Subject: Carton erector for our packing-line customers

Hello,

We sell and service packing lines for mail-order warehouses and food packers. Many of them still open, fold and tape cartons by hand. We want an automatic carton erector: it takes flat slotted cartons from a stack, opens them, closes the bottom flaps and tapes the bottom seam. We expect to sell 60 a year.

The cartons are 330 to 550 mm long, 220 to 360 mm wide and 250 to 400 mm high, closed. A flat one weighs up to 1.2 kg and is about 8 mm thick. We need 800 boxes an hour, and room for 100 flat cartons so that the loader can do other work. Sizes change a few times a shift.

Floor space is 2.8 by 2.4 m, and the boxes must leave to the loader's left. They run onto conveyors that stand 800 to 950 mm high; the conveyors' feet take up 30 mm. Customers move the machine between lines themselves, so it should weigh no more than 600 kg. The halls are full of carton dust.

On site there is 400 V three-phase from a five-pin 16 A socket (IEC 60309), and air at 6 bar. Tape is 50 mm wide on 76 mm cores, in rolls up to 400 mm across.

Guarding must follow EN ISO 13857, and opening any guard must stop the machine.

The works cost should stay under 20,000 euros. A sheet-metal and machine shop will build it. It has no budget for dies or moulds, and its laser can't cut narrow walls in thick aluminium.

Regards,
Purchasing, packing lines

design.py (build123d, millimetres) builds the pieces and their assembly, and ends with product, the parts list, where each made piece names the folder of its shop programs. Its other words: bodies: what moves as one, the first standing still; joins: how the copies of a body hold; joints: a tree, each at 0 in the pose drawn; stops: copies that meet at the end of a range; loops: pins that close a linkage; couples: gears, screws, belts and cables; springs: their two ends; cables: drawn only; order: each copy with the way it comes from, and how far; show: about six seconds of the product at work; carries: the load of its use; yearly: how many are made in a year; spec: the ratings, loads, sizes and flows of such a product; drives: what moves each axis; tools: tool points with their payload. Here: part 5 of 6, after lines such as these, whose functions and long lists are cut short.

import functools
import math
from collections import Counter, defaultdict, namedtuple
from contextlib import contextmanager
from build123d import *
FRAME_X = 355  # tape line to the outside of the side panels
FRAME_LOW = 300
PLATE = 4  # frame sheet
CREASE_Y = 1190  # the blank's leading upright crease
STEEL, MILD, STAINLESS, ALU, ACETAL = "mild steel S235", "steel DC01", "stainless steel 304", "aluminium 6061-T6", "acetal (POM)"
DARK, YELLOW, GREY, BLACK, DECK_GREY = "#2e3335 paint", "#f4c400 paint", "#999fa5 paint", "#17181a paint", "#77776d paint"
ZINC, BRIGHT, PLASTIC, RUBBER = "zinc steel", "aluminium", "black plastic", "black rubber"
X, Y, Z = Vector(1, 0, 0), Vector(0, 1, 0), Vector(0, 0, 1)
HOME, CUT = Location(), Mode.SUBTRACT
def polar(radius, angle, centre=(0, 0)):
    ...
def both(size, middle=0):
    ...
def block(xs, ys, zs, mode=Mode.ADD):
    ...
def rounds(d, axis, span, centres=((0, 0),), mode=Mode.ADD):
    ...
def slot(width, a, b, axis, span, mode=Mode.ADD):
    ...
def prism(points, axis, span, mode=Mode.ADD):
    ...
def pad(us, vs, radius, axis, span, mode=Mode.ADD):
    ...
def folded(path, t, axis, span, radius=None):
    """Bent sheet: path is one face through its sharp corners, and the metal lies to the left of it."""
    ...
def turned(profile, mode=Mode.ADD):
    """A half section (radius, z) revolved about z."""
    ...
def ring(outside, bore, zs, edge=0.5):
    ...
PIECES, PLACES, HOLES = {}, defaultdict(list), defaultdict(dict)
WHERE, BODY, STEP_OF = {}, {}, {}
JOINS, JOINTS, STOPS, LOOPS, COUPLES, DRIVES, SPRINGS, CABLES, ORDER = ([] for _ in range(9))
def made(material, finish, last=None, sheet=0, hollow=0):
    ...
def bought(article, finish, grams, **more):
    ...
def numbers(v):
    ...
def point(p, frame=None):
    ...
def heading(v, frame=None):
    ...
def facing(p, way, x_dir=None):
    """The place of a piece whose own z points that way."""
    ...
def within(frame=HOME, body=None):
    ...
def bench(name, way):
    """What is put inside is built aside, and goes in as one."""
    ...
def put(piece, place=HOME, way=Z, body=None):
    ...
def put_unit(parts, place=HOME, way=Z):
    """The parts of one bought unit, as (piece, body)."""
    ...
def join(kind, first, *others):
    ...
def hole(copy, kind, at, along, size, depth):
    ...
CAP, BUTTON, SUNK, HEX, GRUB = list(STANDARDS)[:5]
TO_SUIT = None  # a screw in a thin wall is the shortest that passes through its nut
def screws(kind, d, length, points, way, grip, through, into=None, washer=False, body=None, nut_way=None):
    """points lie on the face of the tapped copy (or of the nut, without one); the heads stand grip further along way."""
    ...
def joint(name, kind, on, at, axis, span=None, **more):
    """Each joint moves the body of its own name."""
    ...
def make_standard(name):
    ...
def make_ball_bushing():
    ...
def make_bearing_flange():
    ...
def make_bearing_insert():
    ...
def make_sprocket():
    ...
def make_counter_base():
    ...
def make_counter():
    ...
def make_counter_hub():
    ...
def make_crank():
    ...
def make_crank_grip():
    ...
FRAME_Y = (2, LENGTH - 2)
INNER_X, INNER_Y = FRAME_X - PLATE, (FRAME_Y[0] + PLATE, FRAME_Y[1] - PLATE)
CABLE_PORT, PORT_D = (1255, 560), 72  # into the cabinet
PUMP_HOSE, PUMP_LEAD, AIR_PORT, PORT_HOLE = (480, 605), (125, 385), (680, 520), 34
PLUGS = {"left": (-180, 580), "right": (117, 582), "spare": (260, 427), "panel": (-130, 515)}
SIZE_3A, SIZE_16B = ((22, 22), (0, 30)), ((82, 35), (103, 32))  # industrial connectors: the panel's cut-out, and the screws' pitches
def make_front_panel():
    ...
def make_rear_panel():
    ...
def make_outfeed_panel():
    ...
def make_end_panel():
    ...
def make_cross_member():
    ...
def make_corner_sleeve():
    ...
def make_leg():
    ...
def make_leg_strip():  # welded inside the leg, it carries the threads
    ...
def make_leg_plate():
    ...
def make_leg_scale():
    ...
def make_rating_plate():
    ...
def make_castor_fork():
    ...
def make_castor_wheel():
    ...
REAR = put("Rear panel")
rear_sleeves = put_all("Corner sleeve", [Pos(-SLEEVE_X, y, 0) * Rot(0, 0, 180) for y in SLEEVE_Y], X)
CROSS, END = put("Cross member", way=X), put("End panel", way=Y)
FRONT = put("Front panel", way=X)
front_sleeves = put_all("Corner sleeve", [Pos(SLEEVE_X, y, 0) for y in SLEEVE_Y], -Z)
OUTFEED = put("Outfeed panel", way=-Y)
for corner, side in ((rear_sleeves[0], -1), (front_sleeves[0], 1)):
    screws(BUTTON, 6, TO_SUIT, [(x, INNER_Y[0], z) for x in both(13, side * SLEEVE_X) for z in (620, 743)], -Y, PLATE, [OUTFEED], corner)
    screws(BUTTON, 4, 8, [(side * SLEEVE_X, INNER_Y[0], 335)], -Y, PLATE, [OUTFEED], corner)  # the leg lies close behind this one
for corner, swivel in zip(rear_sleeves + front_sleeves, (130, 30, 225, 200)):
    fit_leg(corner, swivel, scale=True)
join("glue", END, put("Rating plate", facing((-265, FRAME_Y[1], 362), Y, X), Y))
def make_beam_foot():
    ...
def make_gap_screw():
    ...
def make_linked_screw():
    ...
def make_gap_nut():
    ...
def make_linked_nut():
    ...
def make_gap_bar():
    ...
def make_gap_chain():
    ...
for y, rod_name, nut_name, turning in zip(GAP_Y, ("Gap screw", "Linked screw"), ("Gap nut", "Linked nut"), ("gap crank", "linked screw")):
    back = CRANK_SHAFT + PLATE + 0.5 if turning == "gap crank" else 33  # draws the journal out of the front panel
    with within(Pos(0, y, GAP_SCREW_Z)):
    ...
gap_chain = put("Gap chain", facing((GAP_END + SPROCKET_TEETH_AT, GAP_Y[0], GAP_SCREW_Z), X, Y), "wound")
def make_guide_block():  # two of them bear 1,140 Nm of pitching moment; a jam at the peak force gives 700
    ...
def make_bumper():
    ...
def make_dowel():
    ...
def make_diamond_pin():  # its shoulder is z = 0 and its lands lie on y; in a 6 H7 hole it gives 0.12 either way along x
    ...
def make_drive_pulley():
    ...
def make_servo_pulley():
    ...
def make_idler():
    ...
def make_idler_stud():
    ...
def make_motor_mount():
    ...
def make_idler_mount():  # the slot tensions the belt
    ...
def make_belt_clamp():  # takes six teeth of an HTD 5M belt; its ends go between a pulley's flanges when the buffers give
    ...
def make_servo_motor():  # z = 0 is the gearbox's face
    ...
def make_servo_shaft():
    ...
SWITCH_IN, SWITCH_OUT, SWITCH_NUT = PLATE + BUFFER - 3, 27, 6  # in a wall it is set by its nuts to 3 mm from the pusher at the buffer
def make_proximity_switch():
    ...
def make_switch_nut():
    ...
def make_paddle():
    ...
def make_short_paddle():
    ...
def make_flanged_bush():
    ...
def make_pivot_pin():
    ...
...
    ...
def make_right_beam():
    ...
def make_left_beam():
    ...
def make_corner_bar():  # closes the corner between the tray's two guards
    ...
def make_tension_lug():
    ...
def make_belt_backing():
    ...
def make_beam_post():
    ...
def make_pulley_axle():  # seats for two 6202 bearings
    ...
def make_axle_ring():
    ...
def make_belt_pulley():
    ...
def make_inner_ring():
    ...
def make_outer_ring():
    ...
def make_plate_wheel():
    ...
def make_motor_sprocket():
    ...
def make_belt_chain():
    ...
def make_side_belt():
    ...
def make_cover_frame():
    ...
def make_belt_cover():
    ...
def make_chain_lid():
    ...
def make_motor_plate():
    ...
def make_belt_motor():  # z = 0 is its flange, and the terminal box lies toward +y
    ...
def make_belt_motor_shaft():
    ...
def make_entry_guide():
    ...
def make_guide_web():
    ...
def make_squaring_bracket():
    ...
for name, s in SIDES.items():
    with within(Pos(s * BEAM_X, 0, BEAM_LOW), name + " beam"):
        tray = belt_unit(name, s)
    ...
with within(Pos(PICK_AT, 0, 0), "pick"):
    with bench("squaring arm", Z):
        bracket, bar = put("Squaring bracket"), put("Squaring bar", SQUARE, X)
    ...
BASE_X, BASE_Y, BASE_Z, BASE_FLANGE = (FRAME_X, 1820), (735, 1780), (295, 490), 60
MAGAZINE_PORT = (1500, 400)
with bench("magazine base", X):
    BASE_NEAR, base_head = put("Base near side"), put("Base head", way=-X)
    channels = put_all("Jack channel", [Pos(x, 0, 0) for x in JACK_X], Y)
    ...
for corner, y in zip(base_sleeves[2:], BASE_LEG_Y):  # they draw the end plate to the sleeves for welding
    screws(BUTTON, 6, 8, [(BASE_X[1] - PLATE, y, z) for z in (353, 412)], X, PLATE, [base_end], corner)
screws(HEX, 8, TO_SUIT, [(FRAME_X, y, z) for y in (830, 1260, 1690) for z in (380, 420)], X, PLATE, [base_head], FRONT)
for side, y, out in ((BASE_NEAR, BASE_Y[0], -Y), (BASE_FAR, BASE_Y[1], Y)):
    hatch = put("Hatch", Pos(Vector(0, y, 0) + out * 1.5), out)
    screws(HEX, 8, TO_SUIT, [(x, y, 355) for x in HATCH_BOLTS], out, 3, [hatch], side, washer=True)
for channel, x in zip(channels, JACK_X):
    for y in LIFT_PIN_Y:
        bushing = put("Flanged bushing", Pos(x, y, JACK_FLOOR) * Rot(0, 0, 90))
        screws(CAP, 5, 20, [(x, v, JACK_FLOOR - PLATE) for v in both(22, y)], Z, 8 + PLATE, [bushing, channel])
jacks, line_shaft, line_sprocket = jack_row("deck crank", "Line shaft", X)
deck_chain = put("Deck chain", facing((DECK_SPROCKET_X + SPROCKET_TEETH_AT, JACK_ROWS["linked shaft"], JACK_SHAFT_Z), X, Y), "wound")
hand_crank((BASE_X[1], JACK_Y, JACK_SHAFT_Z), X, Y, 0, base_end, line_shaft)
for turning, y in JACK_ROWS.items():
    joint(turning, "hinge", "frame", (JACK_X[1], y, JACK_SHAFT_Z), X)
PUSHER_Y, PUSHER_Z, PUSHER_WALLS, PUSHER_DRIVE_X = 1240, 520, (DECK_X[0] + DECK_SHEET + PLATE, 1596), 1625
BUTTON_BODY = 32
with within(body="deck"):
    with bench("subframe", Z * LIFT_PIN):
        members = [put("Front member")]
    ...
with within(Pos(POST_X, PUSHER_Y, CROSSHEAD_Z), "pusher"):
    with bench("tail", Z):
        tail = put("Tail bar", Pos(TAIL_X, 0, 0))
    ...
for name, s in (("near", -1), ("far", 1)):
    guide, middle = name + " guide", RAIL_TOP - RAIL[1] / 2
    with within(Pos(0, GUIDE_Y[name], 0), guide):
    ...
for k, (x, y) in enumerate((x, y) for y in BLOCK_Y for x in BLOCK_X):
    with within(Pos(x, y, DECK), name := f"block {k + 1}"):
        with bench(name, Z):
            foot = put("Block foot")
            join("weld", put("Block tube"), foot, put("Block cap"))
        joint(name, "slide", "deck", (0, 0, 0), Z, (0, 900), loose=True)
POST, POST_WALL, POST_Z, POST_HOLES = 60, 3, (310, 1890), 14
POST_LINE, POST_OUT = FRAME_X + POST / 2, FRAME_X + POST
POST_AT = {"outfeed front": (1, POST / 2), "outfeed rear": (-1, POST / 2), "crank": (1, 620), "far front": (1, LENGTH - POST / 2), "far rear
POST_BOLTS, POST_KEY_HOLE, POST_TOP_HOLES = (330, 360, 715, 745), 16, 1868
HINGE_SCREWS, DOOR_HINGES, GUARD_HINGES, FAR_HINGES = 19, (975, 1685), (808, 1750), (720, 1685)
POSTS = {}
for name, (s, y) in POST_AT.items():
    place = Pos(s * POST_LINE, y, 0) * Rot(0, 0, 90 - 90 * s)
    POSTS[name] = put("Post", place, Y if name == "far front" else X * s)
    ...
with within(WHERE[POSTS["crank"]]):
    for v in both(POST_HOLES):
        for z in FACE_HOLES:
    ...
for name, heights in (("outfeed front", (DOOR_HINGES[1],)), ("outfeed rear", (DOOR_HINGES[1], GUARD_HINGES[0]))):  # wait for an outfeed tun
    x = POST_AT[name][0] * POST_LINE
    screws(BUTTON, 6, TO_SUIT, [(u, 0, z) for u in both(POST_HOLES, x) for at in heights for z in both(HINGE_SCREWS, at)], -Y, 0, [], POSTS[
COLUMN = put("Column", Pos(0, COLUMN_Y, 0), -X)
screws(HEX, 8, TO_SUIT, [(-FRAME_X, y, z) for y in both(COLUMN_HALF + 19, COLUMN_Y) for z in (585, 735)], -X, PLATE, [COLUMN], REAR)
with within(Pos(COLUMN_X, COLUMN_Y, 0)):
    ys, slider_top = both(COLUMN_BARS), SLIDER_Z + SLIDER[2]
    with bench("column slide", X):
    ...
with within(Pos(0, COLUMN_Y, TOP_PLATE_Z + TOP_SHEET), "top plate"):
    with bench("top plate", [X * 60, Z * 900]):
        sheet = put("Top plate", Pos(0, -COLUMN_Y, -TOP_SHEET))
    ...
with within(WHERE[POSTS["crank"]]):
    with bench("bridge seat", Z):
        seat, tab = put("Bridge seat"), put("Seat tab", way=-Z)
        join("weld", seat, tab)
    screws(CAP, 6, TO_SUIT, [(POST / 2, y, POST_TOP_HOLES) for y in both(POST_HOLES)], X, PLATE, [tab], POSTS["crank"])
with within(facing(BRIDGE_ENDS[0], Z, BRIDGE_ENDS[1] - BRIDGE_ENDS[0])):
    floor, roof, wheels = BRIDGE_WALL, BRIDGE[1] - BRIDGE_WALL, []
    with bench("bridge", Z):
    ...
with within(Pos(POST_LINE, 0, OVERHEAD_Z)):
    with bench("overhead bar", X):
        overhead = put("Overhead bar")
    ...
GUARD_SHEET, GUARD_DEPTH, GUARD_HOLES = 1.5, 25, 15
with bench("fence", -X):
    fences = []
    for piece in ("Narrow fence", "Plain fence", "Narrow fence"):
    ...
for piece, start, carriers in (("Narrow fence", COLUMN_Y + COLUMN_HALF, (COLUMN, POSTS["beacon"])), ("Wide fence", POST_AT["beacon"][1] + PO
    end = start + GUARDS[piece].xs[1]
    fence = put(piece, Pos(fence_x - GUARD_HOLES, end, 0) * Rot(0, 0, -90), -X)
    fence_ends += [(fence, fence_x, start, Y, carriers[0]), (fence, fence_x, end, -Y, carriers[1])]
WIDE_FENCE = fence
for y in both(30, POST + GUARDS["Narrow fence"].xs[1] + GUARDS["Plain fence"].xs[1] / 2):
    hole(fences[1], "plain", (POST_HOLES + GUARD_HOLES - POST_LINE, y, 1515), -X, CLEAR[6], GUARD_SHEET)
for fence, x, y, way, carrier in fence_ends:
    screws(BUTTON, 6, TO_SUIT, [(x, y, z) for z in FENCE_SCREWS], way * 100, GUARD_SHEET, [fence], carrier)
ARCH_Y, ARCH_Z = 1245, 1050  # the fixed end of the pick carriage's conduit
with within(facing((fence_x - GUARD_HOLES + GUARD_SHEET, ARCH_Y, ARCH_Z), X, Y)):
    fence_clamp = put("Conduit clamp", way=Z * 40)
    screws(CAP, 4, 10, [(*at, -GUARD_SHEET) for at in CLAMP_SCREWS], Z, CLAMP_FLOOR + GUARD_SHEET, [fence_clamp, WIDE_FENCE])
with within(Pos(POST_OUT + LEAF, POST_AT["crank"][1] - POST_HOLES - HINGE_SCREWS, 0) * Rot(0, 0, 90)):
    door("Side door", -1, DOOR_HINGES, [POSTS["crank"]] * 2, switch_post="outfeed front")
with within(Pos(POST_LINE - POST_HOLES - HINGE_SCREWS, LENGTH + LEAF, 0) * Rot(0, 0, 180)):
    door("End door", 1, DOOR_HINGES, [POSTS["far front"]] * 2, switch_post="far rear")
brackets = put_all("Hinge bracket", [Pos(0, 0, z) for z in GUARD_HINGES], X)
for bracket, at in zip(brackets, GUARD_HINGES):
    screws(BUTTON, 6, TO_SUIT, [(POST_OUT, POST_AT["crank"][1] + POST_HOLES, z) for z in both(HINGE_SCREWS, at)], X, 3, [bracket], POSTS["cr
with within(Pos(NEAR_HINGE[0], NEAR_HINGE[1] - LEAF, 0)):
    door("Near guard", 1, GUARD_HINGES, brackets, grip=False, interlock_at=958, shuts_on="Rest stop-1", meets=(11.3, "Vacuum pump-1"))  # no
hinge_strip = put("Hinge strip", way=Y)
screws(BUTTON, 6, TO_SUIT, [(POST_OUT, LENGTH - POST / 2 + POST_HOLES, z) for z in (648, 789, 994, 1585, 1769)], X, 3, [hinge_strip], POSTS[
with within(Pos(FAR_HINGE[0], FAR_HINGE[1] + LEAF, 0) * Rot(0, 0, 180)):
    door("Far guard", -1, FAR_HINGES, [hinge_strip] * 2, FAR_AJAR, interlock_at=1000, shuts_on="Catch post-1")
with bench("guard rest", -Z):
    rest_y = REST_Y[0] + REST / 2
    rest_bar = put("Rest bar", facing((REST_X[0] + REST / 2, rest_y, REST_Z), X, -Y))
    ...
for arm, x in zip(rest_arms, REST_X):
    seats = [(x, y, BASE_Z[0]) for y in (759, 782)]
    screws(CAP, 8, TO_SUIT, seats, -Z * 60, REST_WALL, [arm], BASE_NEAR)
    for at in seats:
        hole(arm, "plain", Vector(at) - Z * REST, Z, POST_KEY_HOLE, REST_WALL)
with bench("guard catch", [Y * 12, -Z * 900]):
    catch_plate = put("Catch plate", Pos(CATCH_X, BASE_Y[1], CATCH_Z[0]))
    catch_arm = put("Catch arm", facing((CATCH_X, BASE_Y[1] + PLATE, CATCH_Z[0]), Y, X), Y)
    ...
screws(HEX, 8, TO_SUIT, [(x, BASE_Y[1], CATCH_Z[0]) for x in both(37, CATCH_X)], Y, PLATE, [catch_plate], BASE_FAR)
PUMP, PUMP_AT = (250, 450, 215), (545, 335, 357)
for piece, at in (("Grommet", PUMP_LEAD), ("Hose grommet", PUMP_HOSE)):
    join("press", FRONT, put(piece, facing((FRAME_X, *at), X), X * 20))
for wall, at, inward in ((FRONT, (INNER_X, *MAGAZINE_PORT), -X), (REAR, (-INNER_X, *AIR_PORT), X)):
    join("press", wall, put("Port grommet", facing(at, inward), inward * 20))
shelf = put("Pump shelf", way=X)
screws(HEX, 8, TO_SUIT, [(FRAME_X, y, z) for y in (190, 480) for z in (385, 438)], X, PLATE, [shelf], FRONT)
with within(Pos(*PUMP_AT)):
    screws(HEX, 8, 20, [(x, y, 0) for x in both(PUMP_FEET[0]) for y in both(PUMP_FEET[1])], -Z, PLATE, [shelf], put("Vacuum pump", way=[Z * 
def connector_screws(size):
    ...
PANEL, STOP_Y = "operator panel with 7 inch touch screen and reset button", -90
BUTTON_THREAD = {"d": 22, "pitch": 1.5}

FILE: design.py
@bought(PANEL, "#c5c7c4 paint", 1500, threads=[{"male": False, **BUTTON_THREAD, "from": [0, STOP_Y, 60], "to": [0, STOP_Y, 30]}])
def make_operator_panel():
    with BuildPart() as p:
        pad(both(75), both(135), 8, "z", (0, 60))
        pad(both(58), (-40, 115), 2, "z", (57, 60), CUT)
        rounds(22, "z", (30, 60), [(0, STOP_Y)], CUT)
        rounds(10, "y", (-135, STOP_Y), [(0, 45)], CUT)
        rounds(24, "z", (60, 68), [(48, STOP_Y)])
    return p.part


@bought(PANEL, "#15202b plastic", 200)
def make_touch_screen():
    with BuildPart() as p:
        pad(both(58), (-40, 115), 2, "z", (57, 59.5))
    return p.part


@bought("emergency stop button 22 mm, two channels", "#c0281e plastic", 40, threads=[{"male": True, **BUTTON_THREAD, "from": [0, 0, 0], "to": [0, 0, -25]}])
def make_stop_button():
    with BuildPart() as p:
        turned([(0, -25), (11, -25), (11, 0), (14, 0), (14, 16), (20, 16), (20, 28, 6), (0, 30)])
    return p.part


STOP_BOX, STOP_Z, STOP_GLAND_X, STOP_SCREWS_X, STOP_FLOOR = (46, 80, 70), 42, 10, -7, 4


@bought("box for one 22 mm button, with gland", "#e8c400 plastic", 110, threads=[{"male": False, **BUTTON_THREAD, "from": [STOP_BOX[0] / 2, 0, STOP_Z], "to": [-7, 0, STOP_Z]}])
def make_stop_box():  # behind the rear post of the outfeed, and at the loading end
    with BuildPart() as p:
        width, length, height = STOP_BOX
        pad(both(width / 2), both(length / 2), 5, "z", (0, height))
        rounds(15, "y", (-length / 2 - 16, -length / 2), [(STOP_GLAND_X, STOP_Z)])
        rounds(22, "x", (-7, width), [(0, STOP_Z)], CUT)
        rounds(6, "y", (-length, 0), [(STOP_GLAND_X, STOP_Z)], CUT)
        rounds(12, "z", (STOP_FLOOR, height), [(STOP_SCREWS_X, y) for y in both(HINGE_SCREWS)], CUT)
    return p.part


LOADER_STOP = (1727, 800)  # x and z of the box at the loading end


@made(STEEL, YELLOW, sheet=3)
def make_stop_bracket():  # stands up from the magazine base, clear of the deck and its guides
    with BuildPart() as p:
        y, (start, end) = BASE_Y[0], (1695, 1755)
        folded([(end, y), (start, y), (start, y - 30)], 3, "z", (385, LOADER_STOP[1] + 45))
    return p.part


BEACON, BEACON_X, LAMP, LAMP_LOW = "signal tower 24 V LED, red, amber and green", -528, (54, 42), 96


@made(STEEL, BLACK)
def make_beacon_bracket():
    with BuildPart() as p:
        folded([(-POST_OUT, POST_TOP_HOLES - 16), (-POST_OUT, POST_Z[1]), (BEACON_X - 38, POST_Z[1])], 3, "y", both(26))
        rounds(10, "z", both(10, POST_Z[1]), [(BEACON_X, 0)], CUT)
    return p.part


@bought(BEACON, PLASTIC, 200)
def make_beacon_base():
    with BuildPart() as p:
        turned([(0, 0), (30, 0), (30, 16), (12, 24), (12, 52), (LAMP[0] / 2, 60), (LAMP[0] / 2, LAMP_LOW), (0, LAMP_LOW)])
    return p.part


def lamp(k):
    with BuildPart() as p:
        ring(LAMP[0], 0, (LAMP_LOW + k * LAMP[1], LAMP_LOW + (k + 1) * LAMP[1]), 1.5)
    return p.part


@bought(BEACON, "#12a45a plastic", 60)
def make_green_lamp():
    return lamp(0)


@bought(BEACON, "#f08a12 plastic", 60)
def make_amber_lamp():
    return lamp(1)


@bought(BEACON, "#d81e32 plastic", 60)
def make_red_lamp():
    return lamp(2)


for name, x_dir in (("left", -X), ("right", X)):
    mounted("Motor plug", OUTFEED, (PLUGS[name][0], FRAME_Y[0], PLUGS[name][1]), -Y, x_dir, connector_screws(SIZE_3A), 3, 8, 4)
mounted("Spare socket", OUTFEED, (PLUGS["spare"][0], FRAME_Y[0], PLUGS["spare"][1]), -Y, X, connector_screws(SIZE_3A), 3, 8, 4)
mounted("Panel plug", OUTFEED, (PLUGS["panel"][0], FRAME_Y[0], PLUGS["panel"][1]), -Y, X, connector_screws(SIZE_16B), 4, 8, 4)
VACUUM_AT, BANK_AT, AIR_AT = (156, INNER_Y[0], 347), (-FRAME_X, 520, 600), (-FRAME_X, 250, 600)
with within(facing(VACUUM_AT, Y, -X)):
    screws(BUTTON, 6, 16, [(x, 0, 0) for x in both(36)], -Z, PLATE, [OUTFEED], put("Vacuum valves", way=[Z * 40, -Y * 500]))
mounted("Valve bank", REAR, BANK_AT, -X, -Y, [(x, 0) for x in both(81)], 6, TO_SUIT, 8)
mounted("Air unit", REAR, AIR_AT, -X, -Y, [(x, 0) for x in both(85)], 6, TO_SUIT, 4)
MAIN_SWITCH_AT, PANEL_AT = (-POST_OUT, POST_AT["far rear"][1], 955), (-POST_OUT + 1, 1690, 1480)
with within(facing(MAIN_SWITCH_AT, -X, -Y)):
    box, _ = put_unit([("Main switch", None), ("Switch knob", None)])
    screws(BUTTON, 5, TO_SUIT, [(0, y, 0) for y in both(63)], Z, 4, [box], POSTS["far rear"])
with within(facing(PANEL_AT, -X, -Y)):
    box, screen = put_unit([("Operator panel", None), ("Touch screen", None)])
    join("glue", box, screen)
    put("Stop button", Pos(0, STOP_Y, 60))
    screws(BUTTON, 5, 12, [(x, y, 0) for x in both(50) for y in both(110)], -Z, GUARD_SHEET, [WIDE_FENCE], box)

with within(facing((-POST_LINE - POST_HOLES + STOP_SCREWS_X, POST, DOOR_HINGES[0]), Y, -X)):
    box = put("Stop box", way=X)
    screws(BUTTON, 6, TO_SUIT, [(STOP_SCREWS_X, y, 0) for y in both(HINGE_SCREWS)], Z * 110, STOP_FLOOR, [box], POSTS["outfeed rear"])
    put("Stop button", facing((STOP_BOX[0] / 2, 0, STOP_Z), X), X * 40)
with bench("loader stop", -Y):
    bracket = put("Stop bracket")
    with within(facing((LOADER_STOP[0], BASE_Y[0] - 3, LOADER_STOP[1]), -Y, X)):
        box = put("Stop box")
        screws(BUTTON, 6, TO_SUIT, [(STOP_SCREWS_X, y, 0) for y in both(HINGE_SCREWS)], Z * 110, STOP_FLOOR, [box], bracket)
        put("Stop button", facing((STOP_BOX[0] / 2, 0, STOP_Z), X), X * 40)
screws(HEX, 8, TO_SUIT, [(1730, BASE_Y[0], z) for z in (400, 465)], -Y, 3, [bracket], BASE_NEAR, washer=True)
with within(Pos(0, POST_AT["beacon"][1], 0)):
    with bench("beacon", -X):
        bracket = put("Beacon bracket")
        base, *_ = put_unit([(piece, None) for piece in ("Beacon base", "Green lamp", "Amber lamp", "Red lamp")], Pos(BEACON_X, 0, POST_Z[1]))
        screws(BUTTON, 4, 10, [(x, 0, POST_Z[1]) for x in both(21, BEACON_X)], -Z, 3, [bracket], base)
    screws(BUTTON, 6, TO_SUIT, [(-POST_OUT, y, POST_TOP_HOLES) for y in both(POST_HOLES)], -X, 3, [bracket], POSTS["beacon"])

# ================================================================ cabinet
# Its own frame: the middle of its back, x along -y of the machine, y up, z outward.
CABINET, CABINET_AT, CABINET_BOSS = (660, 415, 195), (-FRAME_X, 1540, 544), 12
CABINET_SCREWS = [(x, y) for x in (-280, 215) for y in both(175)]
GEAR_Z, DIN_RAIL, RAIL_SPAN, RAIL_ROWS = CABINET_BOSS + 2, (35, 7.5), (-280, 80), (115, -20, -130)
LID_Z, LID_SCREWS = CABINET[2] + 3.5, [(x, y) for x in both(CABINET[0] / 2 - 14) for y in both(CABINET[1] / 2 - 14)]
CABINET_GLANDS = ((-290, 110), (-250, 110), (290, 110), (250, 110))  # in the roof: x, z
CABINET_PORT = (CABINET_AT[1] - CABLE_PORT[0], CABLE_PORT[1] - CABINET_AT[2])


@bought("steel enclosure 660 x 415 x 200, IP54, with glands", DARK, 8500)
def make_cabinet():
    with BuildPart() as p:
        a, b = CABINET[0] / 2, CABINET[1] / 2
        pad(both(a), both(b), 3, "z", (0, CABINET[2] - 14))
        pad(both(a - 1.5), both(b - 1.5), 1.5, "z", (1.5, CABINET[2]), CUT)
        rounds(22, "z", (0, CABINET_BOSS), CABINET_SCREWS)
        for x, y in LID_SCREWS:
            block(both(13, x), both(13, y), (CABINET[2] - 30, CABINET[2] - 14))
        rounds(16, "z", (CABINET[2] - 14, LID_Z), LID_SCREWS)
        rounds(PORT_D, "z", (0, 2), [CABINET_PORT], CUT)
        rounds(30, "y", (b, b + 14), CABINET_GLANDS)
        rounds(20, "y", (b - 2, b + 14), CABINET_GLANDS, CUT)
    return p.part


@bought("lid for a steel enclosure 660 x 415, with gasket and earth stud", DARK, 3600)
def make_cabinet_lid():
    with BuildPart() as p:
        a, b, top = CABINET[0] / 2, CABINET[1] / 2, CABINET[2] + 5
        pad(both(a), both(b), 3, "z", (CABINET[2] - 14, top))
        pad(both(a - 1.5), both(b - 1.5), 1.5, "z", (0, top - 1.5), CUT)
    return p.part


@made("galvanised steel DX51D", ZINC, sheet=2)
def make_gear_plate():
    with BuildPart() as p:
        pad((-298, 235), both(192), 5, "z", (CABINET_BOSS, GEAR_Z))
    return p.part


@bought("top-hat rail 35 x 7.5, 360 long", ZINC, 120)
def make_device_rail():
    with BuildPart() as p:
        a, h = DIN_RAIL[0] / 2, DIN_RAIL[1]
        half = [(13.5, 0), (13.5, h - 1), (a, h - 1), (a, h), (12.5, h), (12.5, 1)]
        prism(half + [(-u, v) for u, v in half[::-1]], "x", RAIL_SPAN)
    return p.part


DEVICES = {"Power supply": (60, 120, 125), "Controller": (130, 100, 80), "Safety relay": (23, 100, 115), "Breaker": (54, 88, 75), "Contactor": (45, 110, 95),
           "Pusher relay": (22, 90, 85), "Pusher driver": (25, 90, 80), "Terminal row": (260, 60, 48)}
SHOULDER = 0.7  # of a device's depth


def rail_device(name):
    """Its foot clips over the rail's lips; the terminals lie on the two shoulders."""
    width, height, depth = DEVICES[name]
    with BuildPart() as p:
        a, h, b = DIN_RAIL[0] / 2, DIN_RAIL[1], height / 2
        catch = [(a, h - 1), (a - 0.6, h - 1), (a + 0.4, h - 3.5), (a + 1.4, h - 3.5), (a + 1.4, h + 14), (a + 3, h + 14), (a + 3, h - 3.5)]
        half = [(a - 2, h), (a - 2, h + 14), (a, h + 14), *catch, (b, h - 3.5), (b, SHOULDER * depth), (b - 15, SHOULDER * depth), (b - 15, depth)]
        prism(half + [(-u, v) for u, v in half[::-1]], "x", (0, width))
    return p.part


@bought("power supply 400 V to 24 V 10 A, for the rail", "#b9bcbf paint", 900)
def make_power_supply():
    return rail_device("Power supply")


@bought("programmable controller 24 V, 24 inputs, 16 outputs 0.5 A, two pulse axes", "#4b5560 plastic", 550)
def make_controller():
    return rail_device("Controller")


@bought("safety relay 24 V, two channels, manual reset", "#e8c400 plastic", 200)
def make_safety_relay():
    return rail_device("Safety relay")


@bought("circuit breaker 400 V 10 A, three poles", "white plastic", 350)
def make_breaker():
    return rail_device("Breaker")


@bought("contactor 400 V 9 A with overload relay, coil 24 V", "#d5d6d2 plastic", 480)
def make_contactor():
    return rail_device("Contactor")


@bought("power relay 24 V 8 A with force-guided contacts, for the rail", "#e8c400 plastic", 90)
def make_pusher_relay():
    return rail_device("Pusher relay")


@bought("DC motor controller 24 V 6 A with current limit", "#2f7a4a plastic", 120)
def make_pusher_driver():
    return rail_device("Pusher driver")


@bought("row of 50 terminals 2.5 mm2 with earth terminals and three 2 A fuse terminals", "#9b9d9a plastic", 450)
def make_terminal_row():
    return rail_device("Terminal row")


@bought("servo drive 400 V 0.75 kW, 2 A rated, 6 A peak, with safe torque off", "#33373b plastic", 1500)
def make_servo_drive():
    with BuildPart() as p:
        block(both(26), both(100), (0, 4))
        block(both(26), both(84), (0, 150))
        for k in range(5):
            block(both(1.5, 9 * k - 18), both(84), (8, 40), CUT)
    return p.part


VENT_D, VENT_SCREWS = 76, [(x, y) for x in both(45) for y in both(45)]
VENTS = {"Filter fan": ((-200, -CABINET[1] / 2, 108), -Y), "Outlet filter": ((CABINET[0] / 2, 120, 108), X)}  # 125 W of losses warm its air by 7 K


def vent():
    with BuildPart() as p:
        pad(both(52), both(52), 4, "z", (0, 4))
        pad(both(39), both(39), 4, "z", (0, 28))
        for k in range(6):
            block(both(32), both(3, 11 * k - 27.5), (20, 28), CUT)
    return p.part


@bought("filter fan 24 V 4 W, 55 m3/h, IP54", PLASTIC, 230)
def make_filter_fan():
    return vent()


@bought("outlet filter 104 x 104, IP54", PLASTIC, 90)
def make_outlet_filter():
    return vent()


@bought("ring lug M6 for an earth wire, on bare metal", "chrome", 3)
def make_earth_lug():
    with BuildPart() as p:
        slot(12, (0, 0), (0, -6), "z", (0, 1))
        block(both(2.5), (-22, -9), (0, 5))
    return p.part


RAIL_GEAR = (("Breaker", "Power supply", "Controller", "Safety relay"), ("Breaker", *["Contactor"] * 4, *["Pusher relay"] * 2, "Pusher driver"), ("Terminal row",))
with within(facing(CABINET_AT, -X, -Y)):
    with bench("cabinet", Z):
        case = put("Cabinet")
        for piece, (at, out) in VENTS.items():
            with within(facing(at, out, Z)):
                hole(case, "plain", (0, 0, 0), -Z, VENT_D, 1.5)
                screws(BUTTON, 4, 10, [(*seat, -1.5) for seat in VENT_SCREWS], Z, 5.5, [put(piece), case])
    with bench("gear plate", Z * 250):
        gear_plate = put("Gear plate")
        for y, devices in zip(RAIL_ROWS, RAIL_GEAR):
            with within(Pos(0, y, GEAR_Z)):
                rail, x = put("Device rail"), RAIL_SPAN[0] + 22
                screws(BUTTON, 4, TO_SUIT, [(u, 0, 0) for u in (RAIL_SPAN[0] + 10, RAIL_SPAN[1] - 10)], Z, 1, [rail], gear_plate)
                for piece in devices:
                    join("snap", rail, put(piece, Pos(x, 0, 0)))
                    x += DEVICES[piece][0] + 3
        for x in (120, 185):
            mounted("Servo drive", gear_plate, (x, 40, GEAR_Z), Z, X, [(0, y) for y in both(92)], 4, TO_SUIT, 4)
        plate_lug = mounted("Earth lug", gear_plate, (60, -160, GEAR_Z), Z, X, [(0, 0)], 6, TO_SUIT, 1, BUTTON)
    screws(HEX, 8, TO_SUIT, [(*at, 0) for at in CABINET_SCREWS], Z, GEAR_Z, [gear_plate, case], REAR)
    screws(BUTTON, 6, 12, [(*at, LID_Z) for at in LID_SCREWS], Z, 1.5, [put("Cabinet lid")], case)
CABLE_ENTRY = put("Cable entry", facing((-INNER_X, *CABLE_PORT), X), X * 20)
join("press", REAR, CABLE_ENTRY)
frame_lug = mounted("Earth lug", REAR, (-INNER_X, 1085, 690), X, Y, [(0, 0)], 6, TO_SUIT, 1, BUTTON)

MAINS_PLUG_AT = (-320, 470, 1118)


@bought("plug IEC 60309, 400 V 16 A, five pins", "#c8281e plastic", 190)
def make_mains_plug():
    with BuildPart() as p:
        turned([(24, 0), (28, 0), (28, 36), (33, 38), (33, 50), (29, 54), (24, 112), (21, 114), (21, 138, 3), (0, 138), (0, 36), (24, 36)])
        rounds(5, "z", (6, 37), [polar(13, 72 * k) for k in range(5)])
    return p.part


put("Mains plug", Pos(*MAINS_PLUG_AT), body="mains plug")  # it hangs on its lead
joint("mains plug", "ball", "frame", (*MAINS_PLUG_AT[:2], MAINS_PLUG_AT[2] + 138), Z, slack=True)

# ================================================================ cables and hoses
POWER, SIGNAL, SENSOR, AIR = (8, "#8c8f8c plastic"), (6, "#8c8f8c plastic"), (4.5, RUBBER), (6, "#2f66b3 plastic")
EARTH = (4, "#8fbf2a plastic")
ARCH = 400  # a corner this wide hangs or arches freely


def cable(kind, *corners, bend=0):
    """Straight runs with rounded corners. A corner is (x, y, z), or (x, y, z, body) where it is tied to a moving part."""
    (d, finish), through = kind, []
    points, bodies = [Vector(*c[:3]) for c in corners], [(*c, "frame")[3] for c in corners]
    last = len(points) - 1
    for k, (a, b) in enumerate(zip(points, points[1:])):
        run, length = (b - a).normalized(), (b - a).length
        ends = (k > 0) + (k + 1 < last)
        cut = min(bend or 4 * d, (length - 1) / max(ends, 1))
        first, second = a + run * (cut * (k > 0)), b - run * (cut * (k + 1 < last))
        through.append([bodies[k], numbers(first), numbers(run)])
        if (second - first).length > 2 or bodies[k] != bodies[k + 1] or k + 1 == last:
            through.append([bodies[k + 1], numbers(second), numbers(run)])
    CABLES.append({"d": d, "finish": finish, "through": through})


def coil(centre, u, v, lead, turns, start=0):
    """Spare length, wound on the radii u and v."""
    spokes = (polar(1.08 + 0.06 * math.sin(k / 2.3), start + 45 * k) for k in range(round(8 * turns) + 1))
    return [tuple(Vector(*centre) + u * c + v * s + lead * (k / 8)) for k, (c, s) in enumerate(spokes)]


def on(copy, *points):
    return [(*point(p, WHERE[copy]), BODY[copy]) for p in points]


def in_cabinet(*points):
    return on(case, *points)


SEATS = iter(polar(r, 360 * k / n) for r, n in ((0, 1), (10, 6), (19.5, 11), (29, 17)) for k in range(n))
TERMINALS = iter(range(-256, 2, 8))
TERMINAL_LOW, TERMINAL_W, DUCT, TRUNK_X = RAIL_ROWS[2] - 30, GEAR_Z + 20, -194, -318
UNDER_BED = FRAME_LOW + 10  # where cables cross beneath the transfer carriage


def inward(kind, drive_at=None):
    """From the terminal row, or the underside of a servo drive, through the port into the frame. Gives the corners, and the seat in the port."""
    du, dv = next(SEATS)
    u, v = CABINET_PORT[0] + du, CABINET_PORT[1] + dv
    x, w, low, high = (*drive_at, -95, -44) if drive_at else (next(TERMINALS), TERMINAL_W + 8, DUCT, TERMINAL_LOW)
    corners = in_cabinet((x, high, w), (x, low, w), (u, low, w), (u, v, w), (u, v, -FRAME_X - TRUNK_X))
    _, y, z, _ = corners[-1]
    hole(CABLE_ENTRY, "plain", (3 - INNER_X, y, z), -X, kind[0], 13)
    return corners, y, z


def upward(gland, shift=(0, 0)):
    """From the terminal row out through a gland in the roof."""
    x, (u, w) = next(TERMINALS), (a + b for a, b in zip(CABINET_GLANDS[gland], shift))
    side = math.copysign(310, u)
    return in_cabinet((x, TERMINAL_LOW, TERMINAL_W), (x, DUCT, TERMINAL_W), (side, DUCT, w), (side, 120, w), (u, 170, w), (u, 290, w))


# Mains: plug, main switch, cabinet.
x, y, z = MAIN_SWITCH_AT[0] - 46, *MAIN_SWITCH_AT[1:]
MAINS = (12, RUBBER)
cable(MAINS, (x, y, z + 52), (x, y, 1160), (-440, 1500, 1050), (-440, 640, 1100), (-420, 500, 1750), (-400, 476, 1925), (-318, 470, 1925), (-320, 440, 1760), (-320, 412, 1560),
      (-320, MAINS_PLUG_AT[1], 1350), *on("Mains plug-1", (0, 0, 138)), bend=ARCH)
cable(MAINS, *upward(0)[:-1], (x, CABINET_AT[1] + 290, 815), (x, y, 850), (x, y, z - 52))

# Inside the cabinet: from the lower terminals of one device to the upper ones of the next
WIRES = {"Terminal row-1": ("Breaker-1", "Breaker-2"), "Breaker-1": ("Power supply-1",), "Power supply-1": ("Controller-1", "Safety relay-1", "Pusher relay-1", "Terminal row-1"),
         "Pusher relay-1": ("Pusher relay-2",), "Pusher relay-2": ("Pusher driver-1",),
         "Breaker-2": ("Contactor-1",), "Contactor-1": ("Contactor-2", "Contactor-3", "Contactor-4", "Servo drive-1", "Servo drive-2"),
         "Safety relay-1": ("Contactor-1", "Pusher relay-1", "Pusher relay-2", "Servo drive-1", "Servo drive-2", "Terminal row-1"),
         "Controller-1": ("Contactor-2", "Contactor-3", "Contactor-4", "Pusher driver-1", "Servo drive-1", "Servo drive-2", "Terminal row-1"),
         **{name: ("Terminal row-1",) for name in ("Contactor-2", "Contactor-3", "Contactor-4", "Pusher driver-1")}}
taken = Counter()


def terminal(device, side, above):
    kind = device.rpartition("-")[0]
    side = 1 if kind == "Terminal row" else side
    taken[device, side] += 1
    k = taken[device, side]
    if kind in DEVICES:
        width, height, depth = DEVICES[kind]
        at = (width * k / (11 if width > 100 else 7), side * (height / 2 - 7), SHOULDER * depth)
    else:
        at = (0, 80 - 18 * k, 150)
    return on(device, at, (*at[:2], above))


for k, (source, load) in enumerate((source, load) for source, loads in WIRES.items() for load in loads):
    above = 168 + 3.5 * (k % 4)
    cable((4, "#2f4fa0 plastic" if source.startswith(("Power", "Controller", "Safety")) else RUBBER), *terminal(source, -1, above), *terminal(load, 1, above)[::-1])

# The fan, and the earth wires of gear plate, lid and frame
for kind, ends in ((SENSOR, on("Filter fan-1", (0, 0, -14), (0, 0, 0))), (EARTH, on(plate_lug, (0, -34, 2.5), (0, -22, 2.5))), (EARTH, in_cabinet((20, DUCT, 150), (20, -150, 150), (20, -150, LID_Z)))):
    x = next(TERMINALS)
    cable(kind, *in_cabinet((x, TERMINAL_LOW, TERMINAL_W), (x, DUCT, TERMINAL_W)), *ends)
corners, y, z = inward(EARTH)
cable(EARTH, *corners, *on(frame_lug, (0, -60, 2.5), (0, -22, 2.5)))

# Servo power and encoder cables
for kind, k, depth in ((POWER, 0, 138), (SIGNAL, 1, 166)):
    corners, y, z = inward(kind, (120, 90 + 40 * k))
    cable(kind, *corners, *on("Servo motor-2", (0, PICK_Z - z, -depth), (0, -42, -depth)))
    corners, y, z = inward(kind, (185, 90 + 40 * k))
    socket = on("Servo motor-1", (0, -80, -depth), (0, -42, -depth))
    cable(kind, *corners, (TRUNK_X, 1320 + 12 * k, z - 40), (TRUNK_X, 1320 + 12 * k, UNDER_BED), (socket[0][0], 1320 + 12 * k, UNDER_BED), (socket[0][0], 1320 + 12 * k, socket[0][2]), *socket)

# To the sockets of the outfeed panel, the pump and the vacuum valves
for k, (name, (x, z_plug)) in enumerate(PLUGS.items()):
    corners, y, z = inward(kind := SIGNAL if name == "spare" else POWER)
    cable(kind, *corners, (TRUNK_X, 135 + 10 * k, z), (x, 135 + 10 * k, z_plug), (x, FRAME_Y[0], z_plug))
corners, y, z = inward(POWER)
cable(POWER, *corners, (TRUNK_X, 200, z), (TRUNK_X + 40, PUMP_LEAD[0], PUMP_LEAD[1] + 60), (260, PUMP_LEAD[0], PUMP_LEAD[1] + 60), (300, *PUMP_LEAD), (392, *PUMP_LEAD), (400, 70, 380), (560, 60, 374), (705, 75, 370), (705, 215, 366),
      *on("Vacuum pump-1", (PUMP[0] / 2 + 4, -60, 8), (PUMP[0] / 2 + 4, -60, 42)))
corners, y, z = inward(SIGNAL)
cable(SIGNAL, *corners, (TRUNK_X, 115, z), (-250, 115, 470), *on("Vacuum valves-1", (24, 120, 23), (24, 62, 23)))

# The belt motors' leads end in plugs, and hang in a loop that lets the beams move.
for k, (name, s) in enumerate((("left", -1), ("right", 1))):
    gland = on(f"Belt motor-{2 - k}", (s * 46, 76, 60), (s * 76, 76, 60), (s * 76, -170, 20))
    cable(POWER, *on(f"Motor plug-{k + 1}", (88, 0, 22.5), (150, 0, 22.5)), (s * 345, -35, 640), (s * 330, -30, 830), *gland[::-1], bend=ARCH)
tip = on("Panel plug-1", (81, 0, 57), (125, 0, 70))
cable(POWER, *tip, *coil((-90, -104, 478), X * 95, Z * 95, -Y * 9, 3, 45), bend=ARCH)
cable(SIGNAL, *tip, (-40, -95, 570), (-215, -98, 560), *coil((-217, -84, 342), X * 55, Z * 74, -Y * 6.5, 6, 135), bend=ARCH)
cable(SENSOR, *tip, (-20, -60, 440), (-120, -25, 390), *coil((-146, -22, 277), X * 50, Z * 54, -Y * 5, 5, 135), bend=ARCH)

# Into the magazine: pusher motor, home switch, jog buttons and the two interlocks
PORT_SEATS = iter([*(polar(9.5, 60 * k, MAGAZINE_PORT) for k in range(6)), MAGAZINE_PORT])
CROSSINGS = iter(range(1372, 1430, 8))


def to_magazine(kind, *more):
    (corners, _, z), (y, port_z), crossing = inward(kind), next(PORT_SEATS), next(CROSSINGS)
    cable(kind, *corners, (TRUNK_X, crossing, z - 40), (TRUNK_X, crossing, UNDER_BED), (220, crossing, UNDER_BED), (290, y, port_z), (560, y, port_z), *more)


to_magazine(SIGNAL, (1200, 1300, 390), (1450, 905, 400), *on("Pusher motor-1", (-50, 0, -120), (-8, 0, -120)))
to_magazine(SENSOR, (1200, 1480, 390), (1560, 1460, 400), (1738, 1440, 400), (1738, 1300, 470), *on(pusher_home, (0, 0, 130), (0, 0, SWITCH_OUT)))
for button, y in zip(jog_buttons, (BASE_Y[0] + 110, BASE_Y[1] - 110)):
    to_magazine(SENSOR, (1300, y, 380), (1460, y, 380), (1505, y, PUSHER_Z, "deck"), *on(button, (0, 0, -BUTTON_BODY)))
rest_coil = coil((1135, 660, BASE_Z[0] + 6), X * 68, Y * 60, Z * 4, 5, 45)
to_magazine(SENSOR, (1150, 900, 380), (1180, 860, 270), (1200, 700, 270), *rest_coil, (1300, 680, 340), *on("Interlock-1", (0, -120, 26), (0, -54, 26)))
to_magazine(SENSOR, (1300, 1650, 380), (1350, 1690, 270), (1420, 1900, 270), *on("Interlock-2", (0, -120, 26), (0, -54, 26)))

# Home switches of the carriages, the stack's two switches, the door switches and the tape eye
corners, y, z = inward(SENSOR)
lead, crossing = on(transfer_home, (0, 0, 72), (0, 0, SWITCH_OUT)), next(CROSSINGS)
cable(SENSOR, *corners, (TRUNK_X, crossing, z - 40), (TRUNK_X, crossing, UNDER_BED), (200, crossing, UNDER_BED), (*lead[0][:2], UNDER_BED), *lead)
corners, y, z = inward(SENSOR)
lead = on(pick_home, (0, 0, 77), (0, 0, SWITCH_OUT))
cable(SENSOR, *corners, (TRUNK_X, lead[0][1], z), *lead)
for crossing, ends in ((1348, on(low_stack, (0, 0, 55), (0, 0, SWITCH_OUT))), (1358, on(stack_eye, (0, -36, 30), (0, -36, 7), (0, -12, 7)))):
    corners, y, z = inward(SENSOR)
    cable(SENSOR, *corners, (TRUNK_X, crossing, z - 40), (TRUNK_X, crossing, UNDER_BED), (300, crossing, UNDER_BED), (300, crossing - 20, 420), *ends)
for k, (turn, down) in enumerate(((220, 220), (1800, 1868))):
    corners, y, z = inward(SENSOR)
    lead = on(f"Door switch-{k + 1}", (0, 0, -28), (0, 0, 0))
    cable(SENSOR, *corners, (TRUNK_X, turn, z), (-275, down, 480), (-275, down, 280), (-275, turn - 20, 280), (lead[0][0], turn - 20, 280), (*lead[0][:2], 280), *lead)
corners, y, z = inward(SENSOR)
lead = on(tape_eye, (0, 0, 52), (0, 0, SWITCH_OUT))
cable(SENSOR, *corners, (TRUNK_X, 760, z), (TRUNK_X + 60, 760, 545), (0, 760, 545), (0, lead[0][1], 545), *lead)

# Out through the cabinet's roof: screen and stop buttons, beacon, valves
cable(POWER, *upward(1, (0, -3)), (-462, PANEL_AT[1], 1000), *on("Operator panel-1", (0, -230, 22), (0, -135, 22)))
cable(SIGNAL, *upward(1, (0, 6)), (-471, PANEL_AT[1], 1000), *on("Operator panel-1", (0, -230, 45), (0, STOP_Y - 11, 45)))
cable(SENSOR, *upward(3, (0, 4)), (-480, 1100, 860), (-470, 300, 860), *on("Stop box-1", (STOP_GLAND_X, -115, STOP_Z), (STOP_GLAND_X, -11, STOP_Z)))
cable(SIGNAL, *upward(3, (0, -3)), (-425, POST_AT["beacon"][1] + 45, 1000), (-425, POST_AT["beacon"][1] + 45, 1750), *on("Beacon base-1", (0, 0, -70), (0, 0, 0)))
cable(SIGNAL, *upward(2, (-5, 0)), (-450, 700, 830), *on("Valve bank-1", (-55, 130, 48), (-55, 62, 48)))
cable(SENSOR, *upward(2, (3, -5)), (-460, 400, 830), *on("Air unit-1", (-50, 130, 32), (-50, 62, 32)))

# Air: the supply hose hangs over the fence; the valve bank feeds both cylinders.
cable((12, AIR[1]), *on("Air unit-1", (75, 0, 32), (150, 0, 32)), (-440, 110, 900), (-440, 690, 1500), (-410, 700, 1930), (-315, 690, 1930), (-310, 660, 1760), (-310, 525, 1640), (-310, 520, 1230), (-310, 600, 1050), (-310, 690, 930), bend=ARCH)
cable((10, AIR[1]), *on("Air unit-1", (-75, 0, 32), (-110, 0, 32)), *on("Valve bank-1", (115, 0, 22), (72, 0, 22)))

# The conduits, 25 outside and 20 inside. The transfer's lies in a loop that rolls under the box's path; the pick's, 1,070 long, arches over the tallest box.
# What runs inside is drawn up to each clamp.
CONDUIT, VACUUM, CUP_TUBE = (CONDUIT_D, "black plastic"), (12, RUBBER), (6, RUBBER)
BORE_SEATS = {"vacuum": (-3.5, -1.5), "air 0": (5.5, -3.5), "air 1": (5.5, 3), "reed": (0, 7.2)}


def mouth(clamp, name):
    """The last two corners of a lead that enters a conduit."""
    u, v = BORE_SEATS[name]
    return on(clamp, (u, -CLAMP_LENGTH / 2 - 40, CLAMP_BORE_Z + v), (u, -CLAMP_LENGTH / 2, CLAMP_BORE_Z + v))


def conduit(fixed, moving, reach):
    """Two straights, and a half turn that ends reach beyond the fixed clamp."""
    first, last = (on(clamp, (0, -CLAMP_LENGTH / 2, CLAMP_BORE_Z))[0] for clamp in (fixed, moving))
    way = Vector(*heading(Y, WHERE[fixed]))
    turn = Vector(*first[:3]) + way * reach
    back = Vector(*last[:3]) + way * (turn - Vector(*last[:3])).dot(way)
    cable(CONDUIT, first, tuple(turn), tuple(back), last, bend=CONDUIT_BEND)


conduit(pan_clamp, transfer_clamp, 408)
conduit(fence_clamp, pick_clamp, 545)


def to_transfer(name):
    u, v = BORE_SEATS[name]
    return [(-324, 1290 + 4 * u, 505 + 2 * v), (-200, 1400 + 2 * u, 360 + 2 * v), *mouth(pan_clamp, name)]


def on_transfer(name, x):
    u, v = BORE_SEATS[name]
    ahead = LOOP_ENDS[1] - CLAMP_LENGTH / 2 - 40
    return [*mouth(transfer_clamp, name)[::-1], (LOOP_X + 30, ahead, LOOP_Z + 55 + 2 * u, "transfer"), (x, TRANSFER_MAST_Y - 50 + 2 * v, LOOP_Z + 55 + 2 * u, "transfer")]


def to_pick(name):
    u, v = BORE_SEATS[name]
    return [(-296 + v, 1110 + 2 * u, 530), (-296 + v, 1110 + 2 * u, 800), (-372 + v, ARCH_Y + u, 830), *mouth(fence_clamp, name)]


for k, (cylinder, height) in enumerate((cylinder, height) for cylinder in (kicker_cylinder, squaring_cylinder) for height in (33, 180)):
    (y, z), name = polar(8, 90 * k, AIR_PORT), f"air {k % 2}"
    start = [*on("Valve bank-1", (22 * k - 55, -64, 15), (22 * k - 55, -105 - 8 * k, 15)), (-400, y, z), (TRUNK_X + 12, y, z)]
    port = on(cylinder, (62, 0, height), (34, 0, height))
    if cylinder == kicker_cylinder:
        cable(AIR, *start, *to_transfer(name))
        cable(AIR, *on_transfer(name, port[0][0]), *port)
    else:
        cable(AIR, *start, *to_pick(name))
        cable(AIR, *mouth(pick_clamp, name)[::-1], (*port[0][:2], 1060, "pick"), port[1])
cable(SENSOR, *inward(SENSOR)[0], *to_transfer("reed")[1:])
corners, y, z = inward(SENSOR)
cable(SENSOR, *corners, (TRUNK_X, CREASE_Y - 30, z), *to_pick("reed"))  # it keeps to the wall behind the pick mast
cable(SENSOR, *on_transfer("reed", 102), *on(kicker_cylinder, (50, 0, 120), (21, 0, 120)))
cable(SENSOR, *mouth(pick_clamp, "reed")[::-1], *on(squaring_cylinder, (85, 0, 120), (21, 0, 120)))

# Vacuum: pump to valves, a hose to each carriage, and a tube to each cup
cable((19, "#9a9c98 plastic"), *on("Vacuum pump-1", (-34, 145, PUMP[2] + 45), (-60, 145, PUMP[2] + 45)), (440, *PUMP_HOSE), (250, *PUMP_HOSE), (230, 400, 400), *on("Vacuum valves-1", (-30, 0, 200), (-30, 0, 62)))
cable(VACUUM, *on("Vacuum valves-1", (30, 0, 62), (30, 0, 170)), (-280, 200, 500), *to_pick("vacuum"))
behind, inlet = PICK_AT - 62, on(pick_distributor, (120, 0, 14), (DISTRIBUTOR[0] / 2 - 2, 0, 14))

cable(VACUUM, *mouth(pick_clamp, "vacuum")[::-1], (behind, CREASE_Y - 10, 1075, "pick"), (behind, CREASE_Y + 90, 1120, "pick"), (behind, 1420, inlet[0][2], "pick"), *inlet)
cable(VACUUM, *on("Vacuum valves-1", (0, 0, 62), (0, 0, 150)), (-270, 180, 515), (-324, 1000, 502), *to_transfer("vacuum"))
inlet = on(transfer_distributor, (100, 0, 20), (DISTRIBUTOR[0] / 2 - 2, 0, 14))
cable(VACUUM, *on_transfer("vacuum", -42)[:-1], (-42, TRANSFER_MAST_Y, LOOP_Z + 50, "transfer"), *inlet)
for cup, x in zip(pick_cups, (OUTLETS[k] for k in (2, 5, 0, 3, 1, 4))):
    cable(CUP_TUBE, *on(cup, (0, 0, -STEMS[0] - NIPPLE), (0, 0, -92)), *on(pick_distributor, (x, 0, 52), (x, 0, DISTRIBUTOR[2] + 6)))
for cup, x in zip(transfer_cups, (OUTLETS[k] for k in (4, 1, 3, 2))):  # from the elbows, behind the cup plate
    (u, y, z, body), outlet = on(cup, (0, 0, -STEMS[1] - NIPPLE / 2))[0], on(transfer_distributor, (x, 0, 55), (x, 0, DISTRIBUTOR[2] + 6))
    toward = math.copysign(1, outlet[0][2] - z)
    cable(CUP_TUBE, (u, y, z + 4 * toward, body), (u, y, outlet[0][2], body), *[(outlet[0][0], y, outlet[0][2], body)] * (u > 0), *outlet)

# The loading end's stop button: its lead passes under the magazine base's near side
to_magazine(SENSOR, (1300, 900, 380), (1600, 860, 270), *on("Stop box-2", (STOP_GLAND_X, 270 - LOADER_STOP[1], STOP_Z), (STOP_GLAND_X, -11, STOP_Z)))


# ================================================================ assembly
def copies(name, piece):
    return [place * piece for place in PLACES[name]]


if __name__ == "__main__":
    assembly = Compound(children=[
        *copies("Rear panel", make_rear_panel()),  # Rear panel
        *copies("Corner sleeve", make_corner_sleeve()),  # Corner sleeve
        *copies("Cross member", make_cross_member()),  # Cross member
        *copies("End panel", make_end_panel()),  # End panel
        *copies("Front panel", make_front_panel()),  # Front panel
        *copies("Outfeed panel", make_outfeed_panel()),  # Outfeed panel
        *copies("Rivet nut M6", make_standard("Rivet nut M6")),  # Rivet nut M6
        *copies("Button screw M6x20", make_standard("Button screw M6x20")),  # Button screw M6x20
        *copies("Button screw M4x8", make_standard("Button screw M4x8")),  # Button screw M4x8
        *copies("Leg", make_leg()),  # Leg
        *copies("Leg strip", make_leg_strip()),  # Leg strip
        *copies("Leg plate", make_leg_plate()),  # Leg plate
        *copies("Leg scale", make_leg_scale()),  # Leg scale
        *copies("Castor fork", make_castor_fork()),  # Castor fork
        *copies("Castor wheel", make_castor_wheel()),  # Castor wheel
        *copies("Hexagon bolt M8x16", make_standard("Hexagon bolt M8x16")),  # Hexagon bolt M8x16
        *copies("Rating plate", make_rating_plate()),  # Rating plate
        *copies("Gap screw", make_gap_screw()),  # Gap screw
        *copies("Gap nut", make_gap_nut()),  # Gap nut
        *copies("Beam foot", make_beam_foot()),  # Beam foot
        *copies("Cap screw M5x16", make_standard("Cap screw M5x16")),  # Cap screw M5x16
        *copies("Ball bushing", make_ball_bushing()),  # Ball bushing
        *copies("Sprocket", make_sprocket()),  # Sprocket
        *copies("Set screw M5x8", make_standard("Set screw M5x8")),  # Set screw M5x8
        *copies("Washer M12", make_standard("Washer M12")),  # Washer M12
        *copies("Gap bar", make_gap_bar()),  # Gap bar
        *copies("Button screw M10x20", make_standard("Button screw M10x20")),  # Button screw M10x20
        *copies("Counter base", make_counter_base()),  # Counter base
        *copies("Clinch nut M5", make_standard("Clinch nut M5")),  # Clinch nut M5
        *copies("Cap screw M5x12", make_standard("Cap screw M5x12")),  # Cap screw M5x12
        *copies("Counter", make_counter()),  # Counter
        *copies("Counter hub", make_counter_hub()),  # Counter hub
        *copies("Set screw M4x4", make_standard("Set screw M4x4")),  # Set screw M4x4
        *copies("Crank", make_crank()),  # Crank
        *copies("Crank grip", make_crank_grip()),  # Crank grip
        *copies("Linked screw", make_linked_screw()),  # Linked screw
        *copies("Linked nut", make_linked_nut()),  # Linked nut
        *copies("Bearing flange", make_bearing_flange()),  # Bearing flange
        *copies("Bearing insert", make_bearing_insert()),  # Bearing insert
        *copies("Set screw M5x6", make_standard("Set screw M5x6")),  # Set screw M5x6
        *copies("Clinch nut M6", make_standard("Clinch nut M6")),  # Clinch nut M6
        *copies("Button screw M6x16", make_standard("Button screw M6x16")),  # Button screw M6x16
        *copies("Gap chain", make_gap_chain()),  # Gap chain
        *copies("Transfer plate", make_transfer_plate()),  # Transfer plate
        *copies("Guide block", make_guide_block()),  # Guide block
        *copies("Countersunk screw M6x25", make_standard("Countersunk screw M6x25")),  # Countersunk screw M6x25
        *copies("Dowel", make_dowel()),  # Dowel
        *copies("Diamond pin", make_diamond_pin()),  # Diamond pin
        *copies("Transfer mast", make_transfer_mast()),  # Transfer mast
        *copies("Cap screw M8x35", make_standard("Cap screw M8x35")),  # Cap screw M8x35
        *copies("Distributor", make_distributor()),  # Distributor
        *copies("Cap screw M4x12", make_standard("Cap screw M4x12")),  # Cap screw M4x12
        *copies("Cup plate", make_cup_plate()),  # Cup plate
        *copies("Short cup", make_short_cup()),  # Short cup
        *copies("Nut M10", make_standard("Nut M10")),  # Nut M10
        *copies("Flanged bush", make_flanged_bush()),  # Flanged bush
        *copies("Pivot pin", make_pivot_pin()),  # Pivot pin
        *copies("Short paddle", make_short_paddle()),  # Short paddle
        *copies("Paddle", make_paddle()),  # Paddle
        *copies("Lever pin", make_lever_pin()),  # Lever pin
        *copies("Anchor pin", make_anchor_pin()),  # Anchor pin
        *copies("Cylinder barrel", make_cylinder_barrel()),  # Cylinder barrel
        *copies("Cylinder rod", make_cylinder_rod()),  # Cylinder rod
        *copies("Washer M8", make_standard("Washer M8")),  # Washer M8
        *copies("Cap screw M8x55", make_standard("Cap screw M8x55")),  # Cap screw M8x55
        *copies("Wide washer", make_wide_washer()),  # Wide washer
        *copies("Button screw M6x10", make_standard("Button screw M6x10")),  # Button screw M6x10
        *copies("Conduit bracket", make_conduit_bracket()),  # Conduit bracket
        *copies("Conduit clamp", make_conduit_clamp()),  # Conduit clamp
        *copies("Clinch nut M4", make_standard("Clinch nut M4")),  # Clinch nut M4
        *copies("Cap screw M4x8", make_standard("Cap screw M4x8")),  # Cap screw M4x8
        *copies("Transfer bed", make_transfer_bed()),  # Transfer bed
        *copies("Transfer rail", make_transfer_rail()),  # Transfer rail
        *copies("Cap screw M6x25", make_standard("Cap screw M6x25")),  # Cap screw M6x25
        *copies("Button screw M8x20", make_standard("Button screw M8x20")),  # Button screw M8x20
        *copies("Bumper", make_bumper()),  # Bumper
        *copies("Switch nut", make_switch_nut()),  # Switch nut
        *copies("Proximity switch", make_proximity_switch()),  # Proximity switch
        *copies("Motor mount", make_motor_mount()),  # Motor mount
        *copies("Servo motor", make_servo_motor()),  # Servo motor
        *copies("Servo shaft", make_servo_shaft()),  # Servo shaft
        *copies("Drive pulley", make_drive_pulley()),  # Drive pulley
        *copies("Servo pulley", make_servo_pulley()),  # Servo pulley
        *copies("Set screw M4x6", make_standard("Set screw M4x6")),  # Set screw M4x6
        *copies("Idler mount", make_idler_mount()),  # Idler mount
        *copies("Idler stud", make_idler_stud()),  # Idler stud
        *copies("Idler", make_idler()),  # Idler
        *copies("Washer M10", make_standard("Washer M10")),  # Washer M10
        *copies("Transfer belt", make_transfer_belt()),  # Transfer belt
        *copies("Belt clamp", make_belt_clamp()),  # Belt clamp
        *copies("Pick plate", make_pick_plate()),  # Pick plate
        *copies("Pick mast", make_pick_mast()),  # Pick mast
        *copies("Head bar", make_head_bar()),  # Head bar
        *copies("Set screw M8x10", make_standard("Set screw M8x10")),  # Set screw M8x10
        *copies("Cup holder", make_cup_holder()),  # Cup holder
        *copies("Star knob", make_star_knob()),  # Star knob
        *copies("Suction cup", make_suction_cup()),  # Suction cup
        *copies("Pick bed", make_pick_bed()),  # Pick bed
        *copies("Pick rail", make_pick_rail()),  # Pick rail
        *copies("Pick belt", make_pick_belt()),  # Pick belt
        *copies("Floor pan", make_floor_pan()),  # Floor pan
        *copies("Cap screw M4x6", make_standard("Cap screw M4x6")),  # Cap screw M4x6
        *copies("Bed", make_bed()),  # Bed
        *copies("Button screw M6x12", make_standard("Button screw M6x12")),  # Button screw M6x12
        *copies("Folder plate", make_folder_plate()),  # Folder plate
        *copies("Breaker web", make_breaker_web()),  # Breaker web
        *copies("Flap breaker", make_flap_breaker()),  # Flap breaker
        *copies("Plough", make_plough()),  # Plough
        *copies("Tape eye", make_tape_eye()),  # Tape eye
        *copies("Cap screw M6x12", make_standard("Cap screw M6x12")),  # Cap screw M6x12
        *copies("Ledge", make_ledge()),  # Ledge
        *copies("Countersunk screw M4x10", make_standard("Countersunk screw M4x10")),  # Countersunk screw M4x10
        *copies("Head left side", make_head_left_side()),  # Head left side
        *copies("Head rod", make_head_rod()),  # Head rod
        *copies("Anchor rod", make_anchor_rod()),  # Anchor rod
        *copies("Button screw M5x12", make_standard("Button screw M5x12")),  # Button screw M5x12
        *copies("Arm ring", make_arm_ring()),  # Arm ring
        *copies("Clutch roller", make_clutch_roller()),  # Clutch roller
        *copies("Guide roller", make_guide_roller()),  # Guide roller
        *copies("Roller cheek", make_roller_cheek()),  # Roller cheek
        *copies("Arm rod", make_arm_rod()),  # Arm rod
        *copies("Tape roller", make_tape_roller()),  # Tape roller
        *copies("Tape shoe", make_tape_shoe()),  # Tape shoe
        *copies("Tape retainer", make_tape_retainer()),  # Tape retainer
        *copies("Button screw M4x10", make_standard("Button screw M4x10")),  # Button screw M4x10
        *copies("Nut M4", make_standard("Nut M4")),  # Nut M4
        *copies("Hook rod", make_hook_rod()),  # Hook rod
        *copies("Knife cheek", make_knife_cheek()),  # Knife cheek
        *copies("Blade bar", make_blade_bar()),  # Blade bar
        *copies("Blade", make_blade()),  # Blade
        *copies("Blade guard", make_blade_guard()),  # Blade guard
        *copies("Guard spring", make_guard_spring()),  # Guard spring
        *copies("Link pin", make_link_pin()),  # Link pin
        *copies("Head link", make_head_link()),  # Head link
        *copies("Button screw M5x20", make_standard("Button screw M5x20")),  # Button screw M5x20
        *copies("Roller spring", make_roller_spring()),  # Roller spring
        *copies("Knife spring", make_knife_spring()),  # Knife spring
        *copies("Head right side", make_head_right_side()),  # Head right side
        *copies("Drum bracket", make_drum_bracket()),  # Drum bracket
        *copies("Nut M6", make_standard("Nut M6")),  # Nut M6
        *copies("Drum pin", make_drum_pin()),  # Drum pin
        *copies("Brake spring", make_brake_spring()),  # Brake spring
        *copies("Tape drum", make_tape_drum()),  # Tape drum
        *copies("Grip ring", make_grip_ring()),  # Grip ring
        *copies("Cap screw M8x80", make_standard("Cap screw M8x80")),  # Cap screw M8x80
        *copies("Tape roll", make_tape_roll()),  # Tape roll
        *copies("Right beam", make_right_beam()),  # Right beam
        *copies("Tension lug", make_tension_lug()),  # Tension lug
        *copies("Pulley axle", make_pulley_axle()),  # Pulley axle
        *copies("Cap screw M8x20", make_standard("Cap screw M8x20")),  # Cap screw M8x20
        *copies("Hexagon bolt M6x45", make_standard("Hexagon bolt M6x45")),  # Hexagon bolt M6x45
        *copies("Beam post", make_beam_post()),  # Beam post
        *copies("Corner bar", make_corner_bar()),  # Corner bar
        *copies("Belt backing", make_belt_backing()),  # Belt backing
        *copies("Cap screw M6x20", make_standard("Cap screw M6x20")),  # Cap screw M6x20
        *copies("Belt pulley", make_belt_pulley()),  # Belt pulley
        *copies("Inner ring", make_inner_ring()),  # Inner ring
        *copies("Outer ring", make_outer_ring()),  # Outer ring
        *copies("Plate wheel", make_plate_wheel()),  # Plate wheel
        *copies("Button screw M5x16", make_standard("Button screw M5x16")),  # Button screw M5x16
        *copies("Axle ring", make_axle_ring()),  # Axle ring
        *copies("Side belt", make_side_belt()),  # Side belt
        *copies("Cover frame", make_cover_frame()),  # Cover frame
        *copies("Belt cover", make_belt_cover()),  # Belt cover
        *copies("Button screw M8x40", make_standard("Button screw M8x40")),  # Button screw M8x40
        *copies("Motor plate", make_motor_plate()),  # Motor plate
        *copies("Belt motor", make_belt_motor()),  # Belt motor
        *copies("Belt motor shaft", make_belt_motor_shaft()),  # Belt motor shaft
        *copies("Motor sprocket", make_motor_sprocket()),  # Motor sprocket
        *copies("Set screw M6x10", make_standard("Set screw M6x10")),  # Set screw M6x10
        *copies("Belt chain", make_belt_chain()),  # Belt chain
        *copies("Washer M6", make_standard("Washer M6")),  # Washer M6
        *copies("Chain lid", make_chain_lid()),  # Chain lid
        *copies("Button screw M5x25", make_standard("Button screw M5x25")),  # Button screw M5x25
        *copies("Guide web", make_guide_web()),  # Guide web
        *copies("Entry guide", make_entry_guide()),  # Entry guide
        *copies("Left beam", make_left_beam()),  # Left beam
        *copies("Squaring bracket", make_squaring_bracket()),  # Squaring bracket
